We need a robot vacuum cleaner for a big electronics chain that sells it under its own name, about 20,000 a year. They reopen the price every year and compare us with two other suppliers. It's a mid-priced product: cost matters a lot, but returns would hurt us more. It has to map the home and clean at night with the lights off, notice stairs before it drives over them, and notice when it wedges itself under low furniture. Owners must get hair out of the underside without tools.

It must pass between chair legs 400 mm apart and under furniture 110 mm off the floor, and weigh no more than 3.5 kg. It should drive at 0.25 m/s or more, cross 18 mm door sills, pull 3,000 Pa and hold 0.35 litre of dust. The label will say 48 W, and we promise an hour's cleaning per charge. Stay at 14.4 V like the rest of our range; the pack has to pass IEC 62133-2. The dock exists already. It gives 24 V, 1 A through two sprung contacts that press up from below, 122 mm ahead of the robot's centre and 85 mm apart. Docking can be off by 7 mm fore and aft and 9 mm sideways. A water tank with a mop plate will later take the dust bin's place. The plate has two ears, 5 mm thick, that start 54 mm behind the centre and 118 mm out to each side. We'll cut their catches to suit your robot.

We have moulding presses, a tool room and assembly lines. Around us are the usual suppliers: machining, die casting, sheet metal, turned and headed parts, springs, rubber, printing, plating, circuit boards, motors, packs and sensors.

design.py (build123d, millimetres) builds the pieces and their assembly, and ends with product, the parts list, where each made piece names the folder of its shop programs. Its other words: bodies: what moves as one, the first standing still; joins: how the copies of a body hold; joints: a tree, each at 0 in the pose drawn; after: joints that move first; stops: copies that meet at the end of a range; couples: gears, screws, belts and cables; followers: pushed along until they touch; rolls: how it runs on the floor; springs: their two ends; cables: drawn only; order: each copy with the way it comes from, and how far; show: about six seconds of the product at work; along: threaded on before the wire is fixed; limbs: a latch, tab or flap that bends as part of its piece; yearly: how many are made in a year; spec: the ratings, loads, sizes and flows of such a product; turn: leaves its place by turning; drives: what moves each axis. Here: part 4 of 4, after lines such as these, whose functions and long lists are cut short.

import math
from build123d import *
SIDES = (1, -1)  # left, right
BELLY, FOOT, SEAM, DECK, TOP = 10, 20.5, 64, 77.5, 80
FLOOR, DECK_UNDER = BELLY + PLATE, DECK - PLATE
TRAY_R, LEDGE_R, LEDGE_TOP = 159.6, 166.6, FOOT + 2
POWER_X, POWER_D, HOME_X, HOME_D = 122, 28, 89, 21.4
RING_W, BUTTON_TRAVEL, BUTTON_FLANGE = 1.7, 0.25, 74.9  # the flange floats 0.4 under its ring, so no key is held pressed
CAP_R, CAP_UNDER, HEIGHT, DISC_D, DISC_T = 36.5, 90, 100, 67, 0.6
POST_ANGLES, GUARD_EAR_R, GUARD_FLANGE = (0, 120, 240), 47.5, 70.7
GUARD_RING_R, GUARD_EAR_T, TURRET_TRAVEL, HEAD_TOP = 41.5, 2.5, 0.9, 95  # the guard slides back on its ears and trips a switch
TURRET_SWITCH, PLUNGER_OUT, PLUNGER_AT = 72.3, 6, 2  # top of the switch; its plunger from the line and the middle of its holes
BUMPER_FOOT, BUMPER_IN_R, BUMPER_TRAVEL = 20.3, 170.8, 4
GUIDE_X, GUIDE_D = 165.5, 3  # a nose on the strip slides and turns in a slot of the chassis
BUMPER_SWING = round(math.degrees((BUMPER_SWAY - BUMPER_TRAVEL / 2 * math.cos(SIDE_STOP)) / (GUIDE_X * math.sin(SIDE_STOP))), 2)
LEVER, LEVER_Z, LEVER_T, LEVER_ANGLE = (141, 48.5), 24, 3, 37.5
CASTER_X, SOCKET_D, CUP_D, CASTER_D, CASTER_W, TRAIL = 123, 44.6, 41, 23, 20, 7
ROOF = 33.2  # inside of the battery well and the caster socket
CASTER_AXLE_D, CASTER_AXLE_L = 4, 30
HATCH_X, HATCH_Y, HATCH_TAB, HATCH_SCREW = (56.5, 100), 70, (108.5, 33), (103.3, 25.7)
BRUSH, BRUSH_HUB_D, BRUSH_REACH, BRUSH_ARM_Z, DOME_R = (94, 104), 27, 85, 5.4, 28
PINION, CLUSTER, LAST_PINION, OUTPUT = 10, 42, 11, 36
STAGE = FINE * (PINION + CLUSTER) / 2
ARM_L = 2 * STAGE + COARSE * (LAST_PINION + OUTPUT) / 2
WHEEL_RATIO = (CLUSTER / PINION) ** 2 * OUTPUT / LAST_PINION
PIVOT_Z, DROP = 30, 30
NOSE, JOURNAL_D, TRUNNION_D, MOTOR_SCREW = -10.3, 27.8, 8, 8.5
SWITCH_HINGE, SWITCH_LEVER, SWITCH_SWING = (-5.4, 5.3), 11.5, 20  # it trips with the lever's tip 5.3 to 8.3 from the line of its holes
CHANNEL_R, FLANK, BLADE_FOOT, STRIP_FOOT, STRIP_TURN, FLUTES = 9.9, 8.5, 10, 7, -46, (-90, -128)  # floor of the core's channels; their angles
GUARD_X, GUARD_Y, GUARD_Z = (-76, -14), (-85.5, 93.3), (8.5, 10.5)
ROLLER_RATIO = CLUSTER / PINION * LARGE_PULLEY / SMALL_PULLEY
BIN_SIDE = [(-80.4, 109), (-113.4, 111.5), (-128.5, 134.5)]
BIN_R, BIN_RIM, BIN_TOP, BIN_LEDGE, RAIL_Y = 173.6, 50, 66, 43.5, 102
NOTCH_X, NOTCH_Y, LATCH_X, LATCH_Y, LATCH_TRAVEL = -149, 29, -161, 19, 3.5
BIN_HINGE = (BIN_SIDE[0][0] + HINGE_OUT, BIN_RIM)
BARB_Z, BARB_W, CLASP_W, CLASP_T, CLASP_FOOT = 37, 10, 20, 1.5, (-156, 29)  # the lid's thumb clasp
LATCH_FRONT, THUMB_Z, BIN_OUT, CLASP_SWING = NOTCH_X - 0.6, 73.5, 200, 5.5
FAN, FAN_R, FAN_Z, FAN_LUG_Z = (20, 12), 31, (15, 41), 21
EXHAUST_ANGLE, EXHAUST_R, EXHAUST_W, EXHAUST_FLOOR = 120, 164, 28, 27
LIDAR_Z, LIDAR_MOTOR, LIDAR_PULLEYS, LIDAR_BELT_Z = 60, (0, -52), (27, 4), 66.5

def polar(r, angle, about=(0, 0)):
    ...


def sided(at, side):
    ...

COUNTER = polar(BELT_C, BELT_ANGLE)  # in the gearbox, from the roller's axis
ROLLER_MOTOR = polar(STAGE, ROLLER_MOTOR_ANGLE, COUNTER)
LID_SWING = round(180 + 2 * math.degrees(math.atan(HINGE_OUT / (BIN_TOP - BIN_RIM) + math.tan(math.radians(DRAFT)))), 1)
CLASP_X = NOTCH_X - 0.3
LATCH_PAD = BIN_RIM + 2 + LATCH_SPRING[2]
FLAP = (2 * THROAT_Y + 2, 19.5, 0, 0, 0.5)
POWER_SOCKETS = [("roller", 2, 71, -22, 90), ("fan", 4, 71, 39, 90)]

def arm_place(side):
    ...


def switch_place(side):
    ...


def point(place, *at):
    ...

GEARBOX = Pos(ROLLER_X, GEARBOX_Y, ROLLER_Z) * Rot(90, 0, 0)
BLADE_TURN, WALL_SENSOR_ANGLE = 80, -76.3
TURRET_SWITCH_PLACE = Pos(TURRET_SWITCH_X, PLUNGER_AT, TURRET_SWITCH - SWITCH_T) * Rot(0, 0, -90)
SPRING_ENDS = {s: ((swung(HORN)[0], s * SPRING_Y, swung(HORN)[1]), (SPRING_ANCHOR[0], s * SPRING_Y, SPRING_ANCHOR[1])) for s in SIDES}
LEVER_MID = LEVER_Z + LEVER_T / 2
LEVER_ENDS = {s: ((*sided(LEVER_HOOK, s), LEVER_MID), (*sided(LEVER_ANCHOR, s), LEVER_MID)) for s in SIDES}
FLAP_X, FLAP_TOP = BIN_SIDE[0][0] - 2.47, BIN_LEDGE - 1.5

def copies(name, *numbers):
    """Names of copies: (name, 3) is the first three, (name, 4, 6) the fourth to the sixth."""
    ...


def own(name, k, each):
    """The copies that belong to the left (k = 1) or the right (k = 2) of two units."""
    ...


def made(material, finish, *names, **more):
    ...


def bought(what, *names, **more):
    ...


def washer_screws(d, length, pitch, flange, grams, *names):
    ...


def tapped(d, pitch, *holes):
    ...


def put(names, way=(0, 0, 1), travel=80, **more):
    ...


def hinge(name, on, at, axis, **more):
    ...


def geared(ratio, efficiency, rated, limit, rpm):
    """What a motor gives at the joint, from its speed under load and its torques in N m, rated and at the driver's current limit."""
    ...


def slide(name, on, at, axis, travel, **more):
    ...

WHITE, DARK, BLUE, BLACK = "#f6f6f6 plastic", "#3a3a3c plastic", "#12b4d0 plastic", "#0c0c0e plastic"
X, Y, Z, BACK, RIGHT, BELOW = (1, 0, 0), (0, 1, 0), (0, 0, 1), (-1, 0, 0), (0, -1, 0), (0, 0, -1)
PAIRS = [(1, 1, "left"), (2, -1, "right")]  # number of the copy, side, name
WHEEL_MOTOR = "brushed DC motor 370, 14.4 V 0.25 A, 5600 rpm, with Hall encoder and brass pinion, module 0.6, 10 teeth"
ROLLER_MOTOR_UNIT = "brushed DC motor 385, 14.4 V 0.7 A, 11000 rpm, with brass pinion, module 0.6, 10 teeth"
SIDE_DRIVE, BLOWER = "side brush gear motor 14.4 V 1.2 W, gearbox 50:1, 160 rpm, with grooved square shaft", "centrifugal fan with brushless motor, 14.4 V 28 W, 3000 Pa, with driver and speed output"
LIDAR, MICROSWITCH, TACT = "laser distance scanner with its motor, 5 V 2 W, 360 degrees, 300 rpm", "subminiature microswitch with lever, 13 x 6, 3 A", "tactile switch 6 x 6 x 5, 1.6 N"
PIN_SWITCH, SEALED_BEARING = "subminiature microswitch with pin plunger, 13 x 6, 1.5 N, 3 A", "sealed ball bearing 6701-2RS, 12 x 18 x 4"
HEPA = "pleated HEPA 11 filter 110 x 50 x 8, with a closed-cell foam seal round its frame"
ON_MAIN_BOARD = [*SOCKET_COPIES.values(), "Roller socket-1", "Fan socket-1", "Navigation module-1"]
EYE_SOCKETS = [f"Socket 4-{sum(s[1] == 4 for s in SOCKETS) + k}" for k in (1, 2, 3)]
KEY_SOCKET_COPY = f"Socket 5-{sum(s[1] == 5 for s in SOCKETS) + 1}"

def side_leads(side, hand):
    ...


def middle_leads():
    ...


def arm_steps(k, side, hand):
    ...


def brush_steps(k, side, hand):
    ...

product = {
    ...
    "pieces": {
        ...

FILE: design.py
        **made("ABS", "chrome", "Power ring", "Home ring"),
        **made("PC", "#ececec plastic", "Power button", "Home button"),
        **made("PC", BLACK, "Front window", "Side window"),
        **made("PC", "clear", "Bin"),
        **made("ABS", BLUE, "Mesh frame", "Roller core", "Drive plug", "Idle plug"),
        **made("PP", BLUE, "Brush hub"),
        **made("acetal (POM)", BLUE, "Caster cup"),
        **made("acetal (POM)", "white plastic", "Bumper lever", "First gear", "Output gear", "Counter gear", "Roller pulley"),
        **made("PA6", "#e8e2cf plastic", "Second gear"),
        **made("PA6", "#222224 plastic", "Caster roller"),
        **made("PA6-GF30", DARK, "Gearcase", "Left gear cover", "Right gear cover", "Gearbox case", "Gearbox cover"),
        **made("TPE", "#2b2b2d rubber", "Tyre", "Brush spider"),
        **made("rubber NBR", "#2b2b2d rubber", "Roller blade", "Scraper lip", "Inlet flap"),
        **made("foam", "#33302d foam", "Throat gasket", "Outlet gasket", "Snout gasket", "Fan gasket", "Exhaust foam", "Filter foam", "Rim gasket"),
        **made("felt", "grey felt", "Felt ring"),
        **made("fabric", "#c9c6c6 fabric", "Mesh"),
        **made("cold-heading steel C10C", "zinc steel", "Axle", "Caster stem"),
        **made("brass C260", "nickel", "Charging pad", set=True),
        **made("stainless steel 304", "stainless steel", "Guard wire"),
        **made("spring steel", "steel", "Wheel spring", "Lever spring", "Latch spring"),
        **made("FR4", "green", "Main board", "Key board", "Eye board"),
        **bought("TAPPING 2.9x9.5", "Shell screw", "Hatch screw", "Side drive screw", "Wheel housing screw", "Roller housing screw", "Gearbox foot screw", "Duct screw", "Lidar screw", "Board screw"),
        **bought("TAPPING 2.2x6.5", "Key board screw", "Barrier screw", "Gearcase screw", "Gearbox screw", "Cliff screw"), **bought("TAPPING 2.2x9.5", "Eye screw"),
        **washer_screws(2.2, 6.5, 0.8, 6.5, 0.4, "Turret screw", "Lever screw", "Spring screw"), **washer_screws(2.9, 9.5, 1.1, 9, 0.9, "Fan screw", "Latch screw"),
        **bought("TAPPING 2x10", "Switch screw"),
        **bought("TAPPING 2.2x6.5", "Guard screw", finish="blackened steel"),
        **bought("countersunk tapping screw 2.2 x 8", "Strip screw", material="steel", finish="blackened steel", grams=0.2, threads=[{"male": True, "d": 2.2, "pitch": -0.8, "from": [0, 0, -1.1], "to": [0, 0, -8]}]),
        **bought("ISO7045 M3x5", "Wheel motor screw"), **bought("ISO7045 M2.5x5", "Roller motor screw"),
        **bought("ISO2338 2x16", "Gear pin"), **bought(f"ISO2338 {CASTER_AXLE_D}x{CASTER_AXLE_L}", "Caster axle"),
        **{name: {"bought": f"pin 3 x {length}, knurled at one end", "material": "stainless steel 304", "finish": "steel", "grams": round(0.056 * length, 1)} for name, length in (("Pulley pin", 12), ("Roller pin", 16))},
        **bought("hinge pin 2 x 12, knurled in the middle", "Hinge pin", material="stainless steel 304", finish="steel", grams=0.3),
        **bought("sintered bronze bush 6 x 10 x 6", "Axle bush", material="sintered bronze", finish="bronze", grams=2),
        **bought("sintered bronze bush 3 x 6 x 4", "Roller bush", material="sintered bronze", finish="bronze", grams=0.6),
        **bought("oiled sintered bronze bush 4 x 7 x 12, flange 9 x 1", "Swivel bush", material="sintered bronze", finish="bronze", grams=2.3),
        **bought(SEALED_BEARING, "Pulley inner ring", material="bearing steel 100Cr6", finish="steel", grams=1), **bought(SEALED_BEARING, "Pulley outer ring", material="bearing steel 100Cr6", finish="steel", grams=2.1),
        **bought(WHEEL_MOTOR, "Wheel motor", material="steel", finish="zinc steel", grams=52, threads=tapped(3, 0.5, *[(0, s * MOTOR_SCREW, 0, -4) for s in SIDES])),
        **bought(WHEEL_MOTOR, "Wheel rotor", material="steel", finish="steel", grams=3),
        **bought(ROLLER_MOTOR_UNIT, "Roller motor", material="steel", finish="zinc steel", grams=75, threads=tapped(2.5, 0.45, *[(0, s * 8, 0, -4) for s in SIDES])),
        **bought(ROLLER_MOTOR_UNIT, "Roller rotor", material="steel", finish="steel", grams=1.6),
        **bought(WHEEL_MOTOR, "Wheel pinion", material="brass", finish="brass", grams=0.8),
        **bought(ROLLER_MOTOR_UNIT, "Roller pinion", material="brass", finish="brass", grams=0.8),
        **bought("toothed belt 110-2GT-6, 55 teeth", "Roller belt", material="rubber", finish="black rubber", grams=1),
        **bought(SIDE_DRIVE, "Side drive", material="PA6", finish=DARK, grams=46),
        **bought(SIDE_DRIVE, "Side shaft", material="acetal", finish="white plastic", grams=2),
        **bought("nylon bristle bundle 64 long", "Brush tuft", material="PA6", finish=BLACK, grams=0.5),
        **bought("spiral nylon strip brush 150 long, 7.5 high", "Bristle row", material="PA6", finish=BLACK, grams=1.5),
        **bought(BLOWER, "Fan", material="PBT-GF30", finish="#d8d8d4 plastic", grams=112), **bought(BLOWER, "Impeller", material="PBT-GF30", finish=BLACK, grams=18),
        **bought("rubber grommet 6 x 8 x 1.5", "Fan mount", material="rubber", finish="black rubber", grams=0.3),
        **bought(LIDAR, "Lidar base", material="PC-ABS", finish=BLACK, grams=82), **bought(LIDAR, "Lidar head", material="PC-ABS", finish=BLACK, grams=75),
        **bought(LIDAR, "Lidar bearing", material="steel", finish="steel", grams=8), **bought(LIDAR, "Lidar pulley", material="acetal", finish="white plastic", grams=1),
        **bought(LIDAR, "Lidar belt", material="rubber", finish="black rubber", grams=0.5),
        **bought("lithium-ion battery pack 14.4 V 3500 mAh, four 18650 cells, with protection board and thermistor", "Battery", material="PVC", finish="#1f6fd0 plastic", grams=210),
        **bought("latching in-line connector Micro-Fit 3.0, 3-way, 8.5 A, plug and receptacle", "Battery connector", material="PA6", finish=BLACK, grams=2.5),
        **bought("Linux navigation module 28 x 22, Cortex-A7 1.2 GHz, 256 MB RAM, 256 MB flash, Wi-Fi and audio, 5 V 1.5 W", "Navigation module", material="FR4", finish="steel", grams=4),
        **bought(HEPA, "HEPA filter", material="PP", finish="white plastic", grams=12), **bought(HEPA, "Filter seal", material="foam", finish="#33302d foam", grams=0.3),
        **bought("infrared cliff sensor module 3.3 V", "Cliff sensor", material="PC", finish="#6b6b6e plastic", grams=2),
        **bought("infrared emitting diode 3 mm, 940 nm, 20 mA", "Emitter", material="PC", finish="#20242e plastic", grams=0.1),
        **bought("slotted light barrier module 3.3 V", "Light barrier", material="PC", finish=BLACK, grams=1),
        **bought("time-of-flight distance sensor module 3.3 V", "Wall sensor", material="PC", finish=BLACK, grams=1.5),
        **bought("voice speaker, 28 mm, 8 ohm, 1 W", "Speaker", material="steel", finish="blackened steel", grams=6),
        **bought(MICROSWITCH, "Drop switch", material="PBT", finish=BLACK, grams=0.5), **bought(MICROSWITCH, "Drop lever", material="stainless steel 301", finish="stainless steel", grams=0.1),
        **bought(PIN_SWITCH, "Turret switch", material="PBT", finish=BLACK, grams=0.5), **bought(PIN_SWITCH, "Turret plunger", material="PBT", finish="white plastic", grams=0.02),
        **{f"{name.title()} socket": {"bought": f"JST XH {n}-way board socket with plug, 3 A", "material": "PA6", "finish": "white plastic", "grams": 0.2 * n} for name, n, *place in POWER_SOCKETS},
        **bought(TACT, "Tact switch", material="PA6", finish=BLACK, grams=0.2), **bought(TACT, "Tact plunger", material="PA6", finish=BLACK, grams=0.05),
        **{f"Socket {n}": {"bought": f"JST PH {n}-way board socket with plug, 2 A", "material": "PA6", "finish": "white plastic", "grams": 0.1 * n} for n in (2, 3, 4, 5)},
    },
    "bodies": {
        "frame": ["Chassis-1"],
        **{name: members for k, side, hand in PAIRS for name, members in {
            f"{hand} arm": [f"Gearcase-{k}", f"{hand.title()} gear cover-1", f"Wheel motor-{k}", *own("Gearcase screw", k, 3), *own("Wheel motor screw", k, 2), *own("Gear pin", k, 2), *own("Axle bush", k, 2), f"Spring screw-{2 * k - 1}"],
            f"{hand} wheel": [f"Axle-{k}", f"Output gear-{k}", f"Wheel hub-{k}", f"Tyre-{k}"],
            f"{hand} second gear": [f"Second gear-{k}"], f"{hand} first gear": [f"First gear-{k}"], f"{hand} rotor": [f"Wheel rotor-{k}", f"Wheel pinion-{k}"],
            f"{hand} drop lever": [f"Drop lever-{k}"], f"{hand} bumper lever": [f"Bumper lever-{k}"],
            f"{hand} brush": [f"Side shaft-{k}", f"Brush hub-{k}", f"Brush spider-{k}", *own("Brush tuft", k, 3)],
        }.items()},
        "caster swivel": ["Caster cup-1", "Caster stem-1", "Caster axle-1"], "caster roller": ["Caster roller-1"],
        "roller": ["Roller core-1", "Drive plug-1", "Idle plug-1", "Roller pin-1", "Felt ring-1", "Roller pulley-1", "Pulley pin-1", "Pulley inner ring-1", *copies("Roller blade", 2), *copies("Bristle row", 2)],
        "counter gear": ["Counter gear-1"], "roller rotor": ["Roller rotor-1", "Roller pinion-1"],
        "fan": ["Impeller-1"], "lidar": ["Lidar head-1"], "lidar motor": ["Lidar pulley-1"],
        "bumper": ["Bumper-1", "Bumper cap-1", "Front window-1", "Side window-1", "Wall sensor-1", "Bumper strip-1", *copies("Strip screw", 10)],
        "power button": ["Power button-1", "Tact plunger-1"], "home button": ["Home button-1", "Tact plunger-2"],
        "turret": ["Turret guard-1", "Turret disc-1"], "turret plunger": ["Turret plunger-1"],
        "bin": ["Bin-1", "Mesh frame-1", "Mesh-1", "Rim gasket-1"], "bin lid": ["Bin lid-1", *copies("Hinge pin", 2), "Filter foam-1", "HEPA filter-1", "Filter seal-1", "Latch spring-1"],
        "latch": ["Latch-1", "Latch screw-1"], "inlet flap": ["Inlet flap-1"],
    },
    # The welds are ultrasonic, and their energy directors aren't drawn
    # Tyres and spiders are stretched on and driven by lugs and slots
    # Wheel axles, stem, hinge pins and the roller's pins are knurled; each bush is also shut in at both ends. The knurls aren't drawn
    "joins": [
        ["Lid-1", "Shell-1", "snap"], ["Turret disc-1", "Turret guard-1", "glue"], ["Bumper cap-1", "Bumper-1", "weld"],
        ["Front window-1", "Bumper-1", "glue"], ["Side window-1", "Bumper-1", "glue"], ["Wall sensor-1", "Side window-1", "glue"],
        ["Power button-1", "Tact plunger-1", "rests"], ["Home button-1", "Tact plunger-2", "rests"],
        *[[name, "Chassis-1", "stake"] for name in copies("Charging pad", 2)], ["Speaker-1", "Chassis-1", "glue"],
        ["Caster stem-1", "Caster cup-1", "press"], ["Caster axle-1", "Caster cup-1", "snap"], ["Swivel bush-1", "Chassis-1", "press"], ["Battery connector-1", "Battery-1", "rests"],
        *[join for k, side, hand in PAIRS for join in (
            [f"Output gear-{k}", f"Axle-{k}", "press"], [f"Wheel hub-{k}", f"Axle-{k}", "press"], [f"Tyre-{k}", f"Wheel hub-{k}", "press"],
            *[[name, f"Gearcase-{k}", "press"] for name in own("Axle bush", k, 2)],
            [f"Brush hub-{k}", f"Side shaft-{k}", "snap"], [f"Brush spider-{k}", f"Brush hub-{k}", "press"], *[[f"Brush spider-{k}", name, "overmould"] for name in own("Brush tuft", k, 3)], [f"Tact switch-{k}", "Key board-1", "solder"])],
        ["Pulley pin-1", "Roller pulley-1", "press"], ["Roller bush-1", "Gearbox cover-1", "press"], ["Pulley inner ring-1", "Roller pulley-1", "press"], ["Pulley outer ring-1", "Gearbox case-1", "press"],
        ["Roller bush-2", "Bearing cap-1", "press"], ["Roller pin-1", "Idle plug-1", "press"], ["Felt ring-1", "Idle plug-1", "glue"],
        *[[name, "Roller core-1", "glue"] for name in ["Drive plug-1", "Idle plug-1", *copies("Roller blade", 2), *copies("Bristle row", 2)]],
        ["Roller guard-1", "Chassis-1", "snap"], *[[name, "Roller guard-1", "glue"] for name in copies("Guard wire", 2)],
        ["Inlet cover-1", "Inlet duct-1", "weld"], ["Exhaust cover-1", "Exhaust duct-1", "weld"], ["Exhaust foam-1", "Exhaust duct-1", "glue"],
        ["Throat gasket-1", "Roller housing-1", "glue"], ["Outlet gasket-1", "Inlet cover-1", "glue"], ["Snout gasket-1", "Exhaust duct-1", "glue"], ["Fan gasket-1", "Fan-1", "glue"],
        *[[name, "Bin lid-1", "press"] for name in [*copies("Hinge pin", 2), "Filter foam-1"]], ["Mesh-1", "Mesh frame-1", "glue"], ["Rim gasket-1", "Mesh frame-1", "glue"], ["Rim gasket-1", "Bin-1", "press"], ["Inlet flap-1", "Bin-1", "glue"],
        *[[name, "Main board-1", "solder"] for name in ON_MAIN_BOARD], [KEY_SOCKET_COPY, "Key board-1", "solder"],
        *[[part, f"Eye board-{k}", "solder"] for k, name in enumerate(EYE_SOCKETS, 1) for part in (name, *own("Emitter", k, 2))],
    ],
    "joints": [
        *[joint for k, side, hand in PAIRS for joint in (
            hinge(f"{hand} arm", "frame", point(arm_place(side), 0, 0, 0), RIGHT, range=[0, DROP], lifted=True),
            hinge(f"{hand} wheel", f"{hand} arm", point(arm_place(side), ARM_L, 0, 0), Y),
            hinge(f"{hand} second gear", f"{hand} arm", point(arm_place(side), 2 * STAGE, 0, 8), Y),
            hinge(f"{hand} first gear", f"{hand} arm", point(arm_place(side), STAGE, 0, 4), Y),
            hinge(f"{hand} rotor", f"{hand} arm", point(arm_place(side), 0, 0, 0), Y),
            hinge(f"{hand} drop lever", "frame", point(switch_place(side), *SWITCH_HINGE, 2.9), (0, 0, -side), range=[0, SWITCH_SWING + 0.5]),
            hinge(f"{hand} bumper lever", "frame", (*sided(LEVER, side), LEVER_MID), (0, 0, side), range=[0, 5]),
            hinge(f"{hand} brush", "frame", (*sided(BRUSH, side), 15), (0, 0, -side)))],
        hinge("caster swivel", "frame", (CASTER_X, 0, ROOF), Z), hinge("caster roller", "caster swivel", (CASTER_X - TRAIL, 0, CASTER_D / 2), Y),
        # The roller turns as the wheels do, and sweeps the dirt back over the lip and up the ramp
        hinge("roller", "frame", point(GEARBOX, 0, 0, 0), Y), hinge("counter gear", "frame", point(GEARBOX, *COUNTER, 4), Y), hinge("roller rotor", "frame", point(GEARBOX, *ROLLER_MOTOR, 0), Y),
        hinge("fan", "frame", (*FAN, 26), BELOW), hinge("lidar", "frame", (0, 0, LIDAR_BELT_Z), Z), hinge("lidar motor", "frame", (*LIDAR_MOTOR, LIDAR_BELT_Z), Z),
        # A hit on the bumper's flank swings it about its guide, with the far hook on its stop, and trips the nearer lever
        {**hinge("bumper", "frame", (GUIDE_X, 0, LEDGE_TOP - 1), BACK), "type": "turn-slide", "about": Z, "range": {"slide": [0, BUMPER_TRAVEL], "turn": [-BUMPER_SWING, BUMPER_SWING]}, "after": {"bumper.slide": BUMPER_TRAVEL / 2}},
        # The switch's own spring returns the turret guard: 0.2 N at least, against 0.08 N of friction
        slide("turret", "frame", (0, 0, GUARD_FLANGE), BACK, TURRET_TRAVEL), slide("turret plunger", "frame", point(TURRET_SWITCH_PLACE, PLUNGER_AT, 4, 2.9), BACK, TURRET_TRAVEL),
        slide("power button", "frame", (POWER_X, 0, DECK), BELOW, BUTTON_TRAVEL, holds_by=["Tact plunger-1", "Tact switch-1"]),
        slide("home button", "frame", (HOME_X, 0, DECK), BELOW, BUTTON_TRAVEL, holds_by=["Tact plunger-2", "Tact switch-2"]),
        slide("bin", "frame", (BIN_SIDE[0][0], 0, FLOOR), BACK, BIN_OUT, comes_out=True, after={"latch": LATCH_TRAVEL}),
        hinge("bin lid", "bin", (BIN_HINGE[0], 0, BIN_HINGE[1]), Y, range=[0, LID_SWING], holds_by="hand", after={"latch": LATCH_TRAVEL, "bin": BIN_OUT, "clasp": CLASP_SWING}),
        slide("latch", "bin lid", (LATCH_X, 0, BIN_RIM), BELOW, LATCH_TRAVEL),
        hinge("inlet flap", "bin", (FLAP_X - FLAP[4], 0, FLAP_TOP - 2), Y, range=[0, 50], flexes="Inlet flap-1", holds_by="load"),
    ],
    "limbs": [{"name": "clasp", "of": "Bin lid-1", "box": [[CLASP_FOOT[0] - 1, -CLASP_W / 2 - 1, CLASP_FOOT[1] - 1], [NOTCH_X, CLASP_W / 2 + 1, BIN_RIM - 1.5]], "at": [CLASP_X - CLASP_T / 2, 0, BIN_RIM - 1.5], "axis": Y, "range": [0, CLASP_SWING]}],
    "stops": [
        *[{"joint": f"{hand} arm", "at": at, "between": [name, f"{hand.title()} wheel housing-1"]} for k, side, hand in PAIRS for at, name in ((0, f"Gearcase-{k}"), (DROP, f"{hand.title()} gear cover-1"))],
        {"joint": "bumper.slide", "at": 0, "between": ["Bumper strip-1", "Chassis-1"]}, {"joint": "bumper.slide", "at": BUMPER_TRAVEL, "between": ["Bumper cap-1", "Shell-1"]},
        *[{"joint": "turret", "at": at, "between": ["Turret guard-1", "Shell-1"]} for at in (0, TURRET_TRAVEL)], {"joint": "bin lid", "at": LID_SWING, "between": ["Bin lid-1", "Bin-1"]},
        {"joint": "latch", "at": 0, "between": ["Latch screw-1", "Bin lid-1"]}, {"joint": "latch", "at": LATCH_TRAVEL, "between": ["Latch-1", "Bin lid-1"]},
    ],
    "couples": [
        *[couple for k, side, hand in PAIRS for couple in (
            {"follows": f"{hand} second gear", "drive": f"{hand} wheel", "ratio": -OUTPUT / LAST_PINION, "between": [f"Second gear-{k}", f"Output gear-{k}"]},
            {"follows": f"{hand} first gear", "drive": f"{hand} second gear", "ratio": -CLUSTER / PINION, "between": [f"First gear-{k}", f"Second gear-{k}"]},
            {"follows": f"{hand} rotor", "drive": f"{hand} first gear", "ratio": -CLUSTER / PINION, "between": [f"Wheel pinion-{k}", f"First gear-{k}"]})],
        {"follows": "counter gear", "drive": "roller", "between": ["Counter gear-1", "Roller pulley-1"], "belt": "Roller belt-1"},
        {"follows": "roller rotor", "drive": "counter gear", "ratio": -CLUSTER / PINION, "between": ["Roller pinion-1", "Counter gear-1"]},
        {"follows": "lidar motor", "drive": "lidar", "between": ["Lidar pulley-1", "Lidar head-1"], "belt": "Lidar belt-1"},
    ],
    "followers": [follower for k, side, hand in PAIRS for follower in (
        {"joint": f"{hand} bumper lever", "between": [f"Bumper lever-{k}", "Bumper-1"], "toward": -1},
        {"joint": f"{hand} drop lever", "between": [f"Drop lever-{k}", f"{hand.title()} gear cover-1"], "toward": -1})] + [
        {"joint": "turret plunger", "between": ["Turret plunger-1", "Turret guard-1"], "toward": -1}],
    "springs": [
        *[{"copy": f"Wheel spring-{k}", "from": [f"{hand} arm", SPRING_ENDS[side][0]], "to": ["frame", SPRING_ENDS[side][1]]} for k, side, hand in PAIRS],
        *[{"copy": f"Lever spring-{k}", "from": [f"{hand} bumper lever", LEVER_ENDS[side][0]], "to": ["frame", LEVER_ENDS[side][1]]} for k, side, hand in PAIRS],
        {"copy": "Latch spring-1", "from": ["bin lid", (LATCH_X, 0, BIN_RIM + 2)], "to": ["latch", (LATCH_X, 0, LATCH_PAD)]},
    ],
    # Rails: PACK 14.4 V from the battery, by an 8.5 A connector and an 8 A fuse. MAIN is PACK behind the power switch, a 9 milliohm MOSFET that the
    # power key turns on and the controller holds; switched off, the robot draws under 0.1 mA. MAIN carries 3.3 A at work and 6.9 A at the peak:
    # fan 2.3, roller 2.1, wheels 2 x 0.66, side drives 2 x 0.4, logic 0.4.
    # DOCK 24 V 1 A from the two pads feeds a charger chip that works alone (0.8 A, 16.8 V within 1%, trickle charge, the pack's thermistor).
    # 5 V 2 A from a step-down converter on MAIN or DOCK, so that a flat robot starts on its dock; 3.3 V 0.6 A from a regulator on 5 V.
    # Wheel motors: an H-bridge each on MAIN, which chops at 0.66 A to spare the gears, and the Hall board on 3.3 V, by the five-core wheel lead.
    # Roller motor: an H-bridge that chops at 2.1 A, by a pair and a 3 A plug. Side drives: low-side MOSFETs, by pairs. All five have a shunt that the controller reads.
    # Fan: its own driver, on MAIN, with speed input and output, by the four-core lead and a 3 A plug.
    # Lidar: 5 V, motor MOSFET and a serial line to the navigation module, which maps, plans, speaks and runs the Wi-Fi; five cores.
    # Cliff sensors and light barriers: 3.3 V and an input each, three cores. Eyes: the same and the emitters' MOSFET, four cores.
    # Wall sensor: I2C, four cores. Drop switches (on COM and NC, so that a broken lead reads as a lifted wheel) and turret switch: an input each, by pairs.
    # Keys and their lamps: five cores. Speaker: bridge amplifier on 5 V, a pair. There is no stop circuit: the controller
    # stops all drives on the power key, a lifted wheel, a cliff or a stall.
    "cables": [*middle_leads(), *side_leads(1, "left"), *side_leads(-1, "right")],
    "rolls": {"along": X, "wheels": [["left wheel", "Tyre-1"], ["right wheel", "Tyre-2"], ["caster roller", "Caster roller-1"]]},
    "drives": [
        *[{"joint": f"{hand} wheel", "by": [f"Wheel motor-{k}", f"Wheel rotor-{k}"], **geared(WHEEL_RATIO, 0.72, 0.0034, 0.0145, 4900)} for k, side, hand in PAIRS],
        *[{"joint": f"{hand} brush", "by": [f"Side drive-{k}", f"Side shaft-{k}"], "rated": 0.03, "peak": 0.1, "speed": 960} for k, side, hand in PAIRS],
        {"joint": "roller", "by": ["Roller motor-1", "Roller rotor-1"], **geared(ROLLER_RATIO, 0.8, 0.007, 0.021, 10000)},
        {"joint": "fan", "by": ["Fan-1", "Impeller-1"], "rated": 0.007, "peak": 0.013, "speed": 156000},
        {"joint": "lidar", "by": ["Lidar base-1", "Lidar pulley-1"], "rated": 0.003, "peak": 0.012, "speed": 1800},
    ],
    "order": [
        put("Chassis-1"), put(copies("Charging pad", 2), BELOW), put(copies("Cliff sensor", 3)), put(copies("Cliff screw", 3)),
        put("Swivel bush-1", BELOW), put("Caster cup-1", BELOW), put("Caster stem-1"),
        {"group": "caster wheel", "steps": [put("Caster roller-1"), put("Caster axle-1", Y)]}, put("@caster wheel", BELOW),
        put(copies("Bumper lever", 2)), put(copies("Lever screw", 2)),
        {"put": copies("Light barrier", 2), "path": [[-4, 0, 0], [0, 0, 60]]}, put(copies("Barrier screw", 4)), put(copies("Lever spring", 2)),
        *[step for k, side, hand in PAIRS for step in (
            arm_steps(k, side, hand), put(f"@{hand} wheel unit"), put(f"{hand.title()} wheel housing-1"), put(own("Wheel housing screw", k, 3)),
            put([f"Drop switch-{k}", f"Drop lever-{k}"]), put(f"Switch screw-{k}"), put(f"Wheel spring-{k}"),
            put(f"Spring screw-{2 * k - 1}", (0, -side, 0), 20), put(f"Spring screw-{2 * k}", Z, 20),
            put([f"Side drive-{k}", f"Side shaft-{k}"]), put(own("Side drive screw", k, 3)))],
        {"group": "roller gearbox", "steps": [
            put("Gearbox case-1"), put(["Pulley inner ring-1", "Pulley outer ring-1"], RIGHT), put("Gear pin-5", RIGHT), put(["Roller motor-1", "Roller rotor-1", "Roller pinion-1"], Y), put(copies("Roller motor screw", 2), RIGHT),
            put("Counter gear-1", RIGHT), put("Roller pulley-1", RIGHT), put("Pulley pin-1", RIGHT), put("Roller belt-1", RIGHT),
            {"group": "bushed cover", "steps": [put("Gearbox cover-1"), put("Roller bush-1", Y)]}, put("@bushed cover", RIGHT), put(copies("Gearbox screw", 3), RIGHT)]},
        put("@roller gearbox"), put(copies("Gearbox foot screw", 2)), put("Roller housing-1"), put(copies("Roller housing screw", 4)), put("Throat gasket-1", BACK, 120),
        {"group": "blower", "steps": [put(["Fan-1", "Impeller-1"]), put(copies("Fan mount", 3)), put("Fan gasket-1")]}, put("@blower"), put(copies("Fan screw", 3)),
        {"group": "inlet", "steps": [put("Inlet duct-1"), put("Inlet cover-1"), put("Outlet gasket-1", BACK)]}, put("@inlet"),
        {"group": "exhaust", "steps": [put("Exhaust duct-1"), put("Exhaust cover-1"), put("Snout gasket-1", RIGHT), put("Exhaust foam-1", (*polar(1, EXHAUST_ANGLE), 0))]}, put("@exhaust"),
        put(copies("Duct screw", 5)), put("Speaker-1"),
        {"group": "main circuit", "steps": [put("Main board-1"), put(ON_MAIN_BOARD)]}, put("@main circuit"), put(copies("Board screw", 6)),
        *[step for k, name in enumerate(EYE_SOCKETS, 1) for step in ({"group": f"eye {k}", "steps": [put(f"Eye board-{k}"), put([name, *own("Emitter", k, 2)])]}, put(f"@eye {k}"))], put(copies("Eye hood", 3)), put(copies("Eye screw", 3)),
        put(["Lidar base-1", "Lidar bearing-1", "Lidar head-1", "Lidar pulley-1", "Lidar belt-1"]), put(copies("Lidar screw", 4)),
        {"group": "filter lid", "steps": [put("Bin lid-1"), put("Latch spring-1"), put("Latch-1"), put("Latch screw-1", BELOW), put(["HEPA filter-1", "Filter seal-1"], BELOW), put("Filter foam-1", BELOW)]},
        {"group": "screen", "steps": [put("Mesh frame-1"), put("Mesh-1"), put("Rim gasket-1")]},
        {"group": "dust bin", "steps": [put("Bin-1"), put("Inlet flap-1"), put("@screen"), put("@filter lid"), put("Hinge pin-1", Y), put("Hinge pin-2", RIGHT)]},
        put("@dust bin", BACK, 110),
        {"group": "key circuit", "steps": [put("Key board-1"), put(["Tact switch-1", "Tact plunger-1"]), put(["Tact switch-2", "Tact plunger-2"]), put(KEY_SOCKET_COPY, BELOW)]},
        {"group": "upper shell", "steps": [
            put("Shell-1"), put(["Turret switch-1", "Turret plunger-1"], BELOW), put("Switch screw-3", BELOW), put("Turret guard-1"), put(copies("Turret screw", 3)), put("Turret disc-1"),
            put("@key circuit", BELOW), put(copies("Key board screw", 4), BELOW)]},
        put("@upper shell", Z, 100), put(copies("Shell screw", 8), BELOW),
        {"group": "front bumper", "steps": [put("Bumper-1"), put("Front window-1", BACK, 200), put("Side window-1", Y), put("Wall sensor-1", Y), put("Bumper cap-1")]},
        put("@front bumper", X, 200), put("Bumper strip-1", BELOW), put(copies("Strip screw", 10), BELOW),
        put(["Power button-1", "Home button-1"]), put(["Power ring-1", "Home ring-1"]), put("Lid-1"),
        {"group": "plugged pack", "steps": [put("Battery-1"), put("Battery connector-1")]}, put("@plugged pack", BELOW),
        {"put": ["Hatch-1"], "turn": {"at": [HATCH_X[0], 0, BELLY], "axis": Y, "angle": 12}, "path": [[1.8, 0, -0.2], [0, 0, -40]]}, put(copies("Hatch screw", 2), BELOW),

        {"group": "brush roller", "steps": [
            put("Roller core-1"), put("Drive plug-1", RIGHT), put("Idle plug-1", Y), put("Roller pin-1", Y), put("Felt ring-1", Y),
            *[put(name, (math.cos(a), 0, math.sin(a)), 40) for name, a in zip((*copies("Bristle row", 2), *copies("Roller blade", 2)), (math.radians(BLADE_TURN + turn + a) for turn in (STRIP_TURN, 0) for a in (0, 180)))],
            {"group": "bushed cap", "steps": [put("Bearing cap-1"), put("Roller bush-2", RIGHT)]}, put("@bushed cap", Y)]},
        {"put": ["@brush roller"], "path": [[0, 4.9, 0], [0, 0, -50]]},
        {"group": "guard", "steps": [put("Roller guard-1"), put(copies("Guard wire", 2), BELOW), put("Scraper lip-1"), put("Scraper ramp-1"), put(copies("Guard screw", 4), BELOW)]},
        {"put": ["@guard"], "turn": {"at": [GUARD_X[1], 0, BELLY], "axis": RIGHT, "angle": 13}, "path": [[-1.9, 0, -0.2], [0, 0, -50]]},
        *[step for pair in PAIRS for step in brush_steps(*pair)],
    ],
    "show": [
        {"move": {"power button": BUTTON_TRAVEL}, "seconds": 0.3}, {"move": {"power button": 0, "lidar": 180}, "seconds": 0.4},
        {"move": {"roll": 320, "lidar": 1260, "left brush": 900, "right brush": 900, "roller": 1440, "fan": 2160, "inlet flap": 40}, "seconds": 2.6, "steady": True},
        {"move": {"bumper.slide": BUMPER_TRAVEL}, "seconds": 0.3},
        {"move": {"bumper.slide": 0, "roll": 120, "lidar": 1980, "left brush": 1440, "right brush": 1440, "roller": 2160, "fan": 3240}, "seconds": 1.6, "steady": True},
        {"move": {"latch": LATCH_TRAVEL, "inlet flap": 0}, "seconds": 0.3}, {"move": {"bin": 70}, "seconds": 0.8},
    ],
    "spec": {
        "size": [None, None, HEIGHT], "grams": 3100, "volts": 14.4, "watts": 48, "run_hours": 1,
        # From the roller's throat into the bin, and from above the filter through the fan to the exhaust foam
        "flows": [
            {"of": "air", "bar": 0.03, "in": [-66, 0, 30], "out": [-110, 0, 30], "open": {"inlet flap": 50}, "bore": 8},
            {"of": "air", "bar": 0.03, "in": [-88, 0, 60.5], "out": [*polar(EXHAUST_R - 6, EXHAUST_ANGLE), 45], "bore": 5}],
    },
}
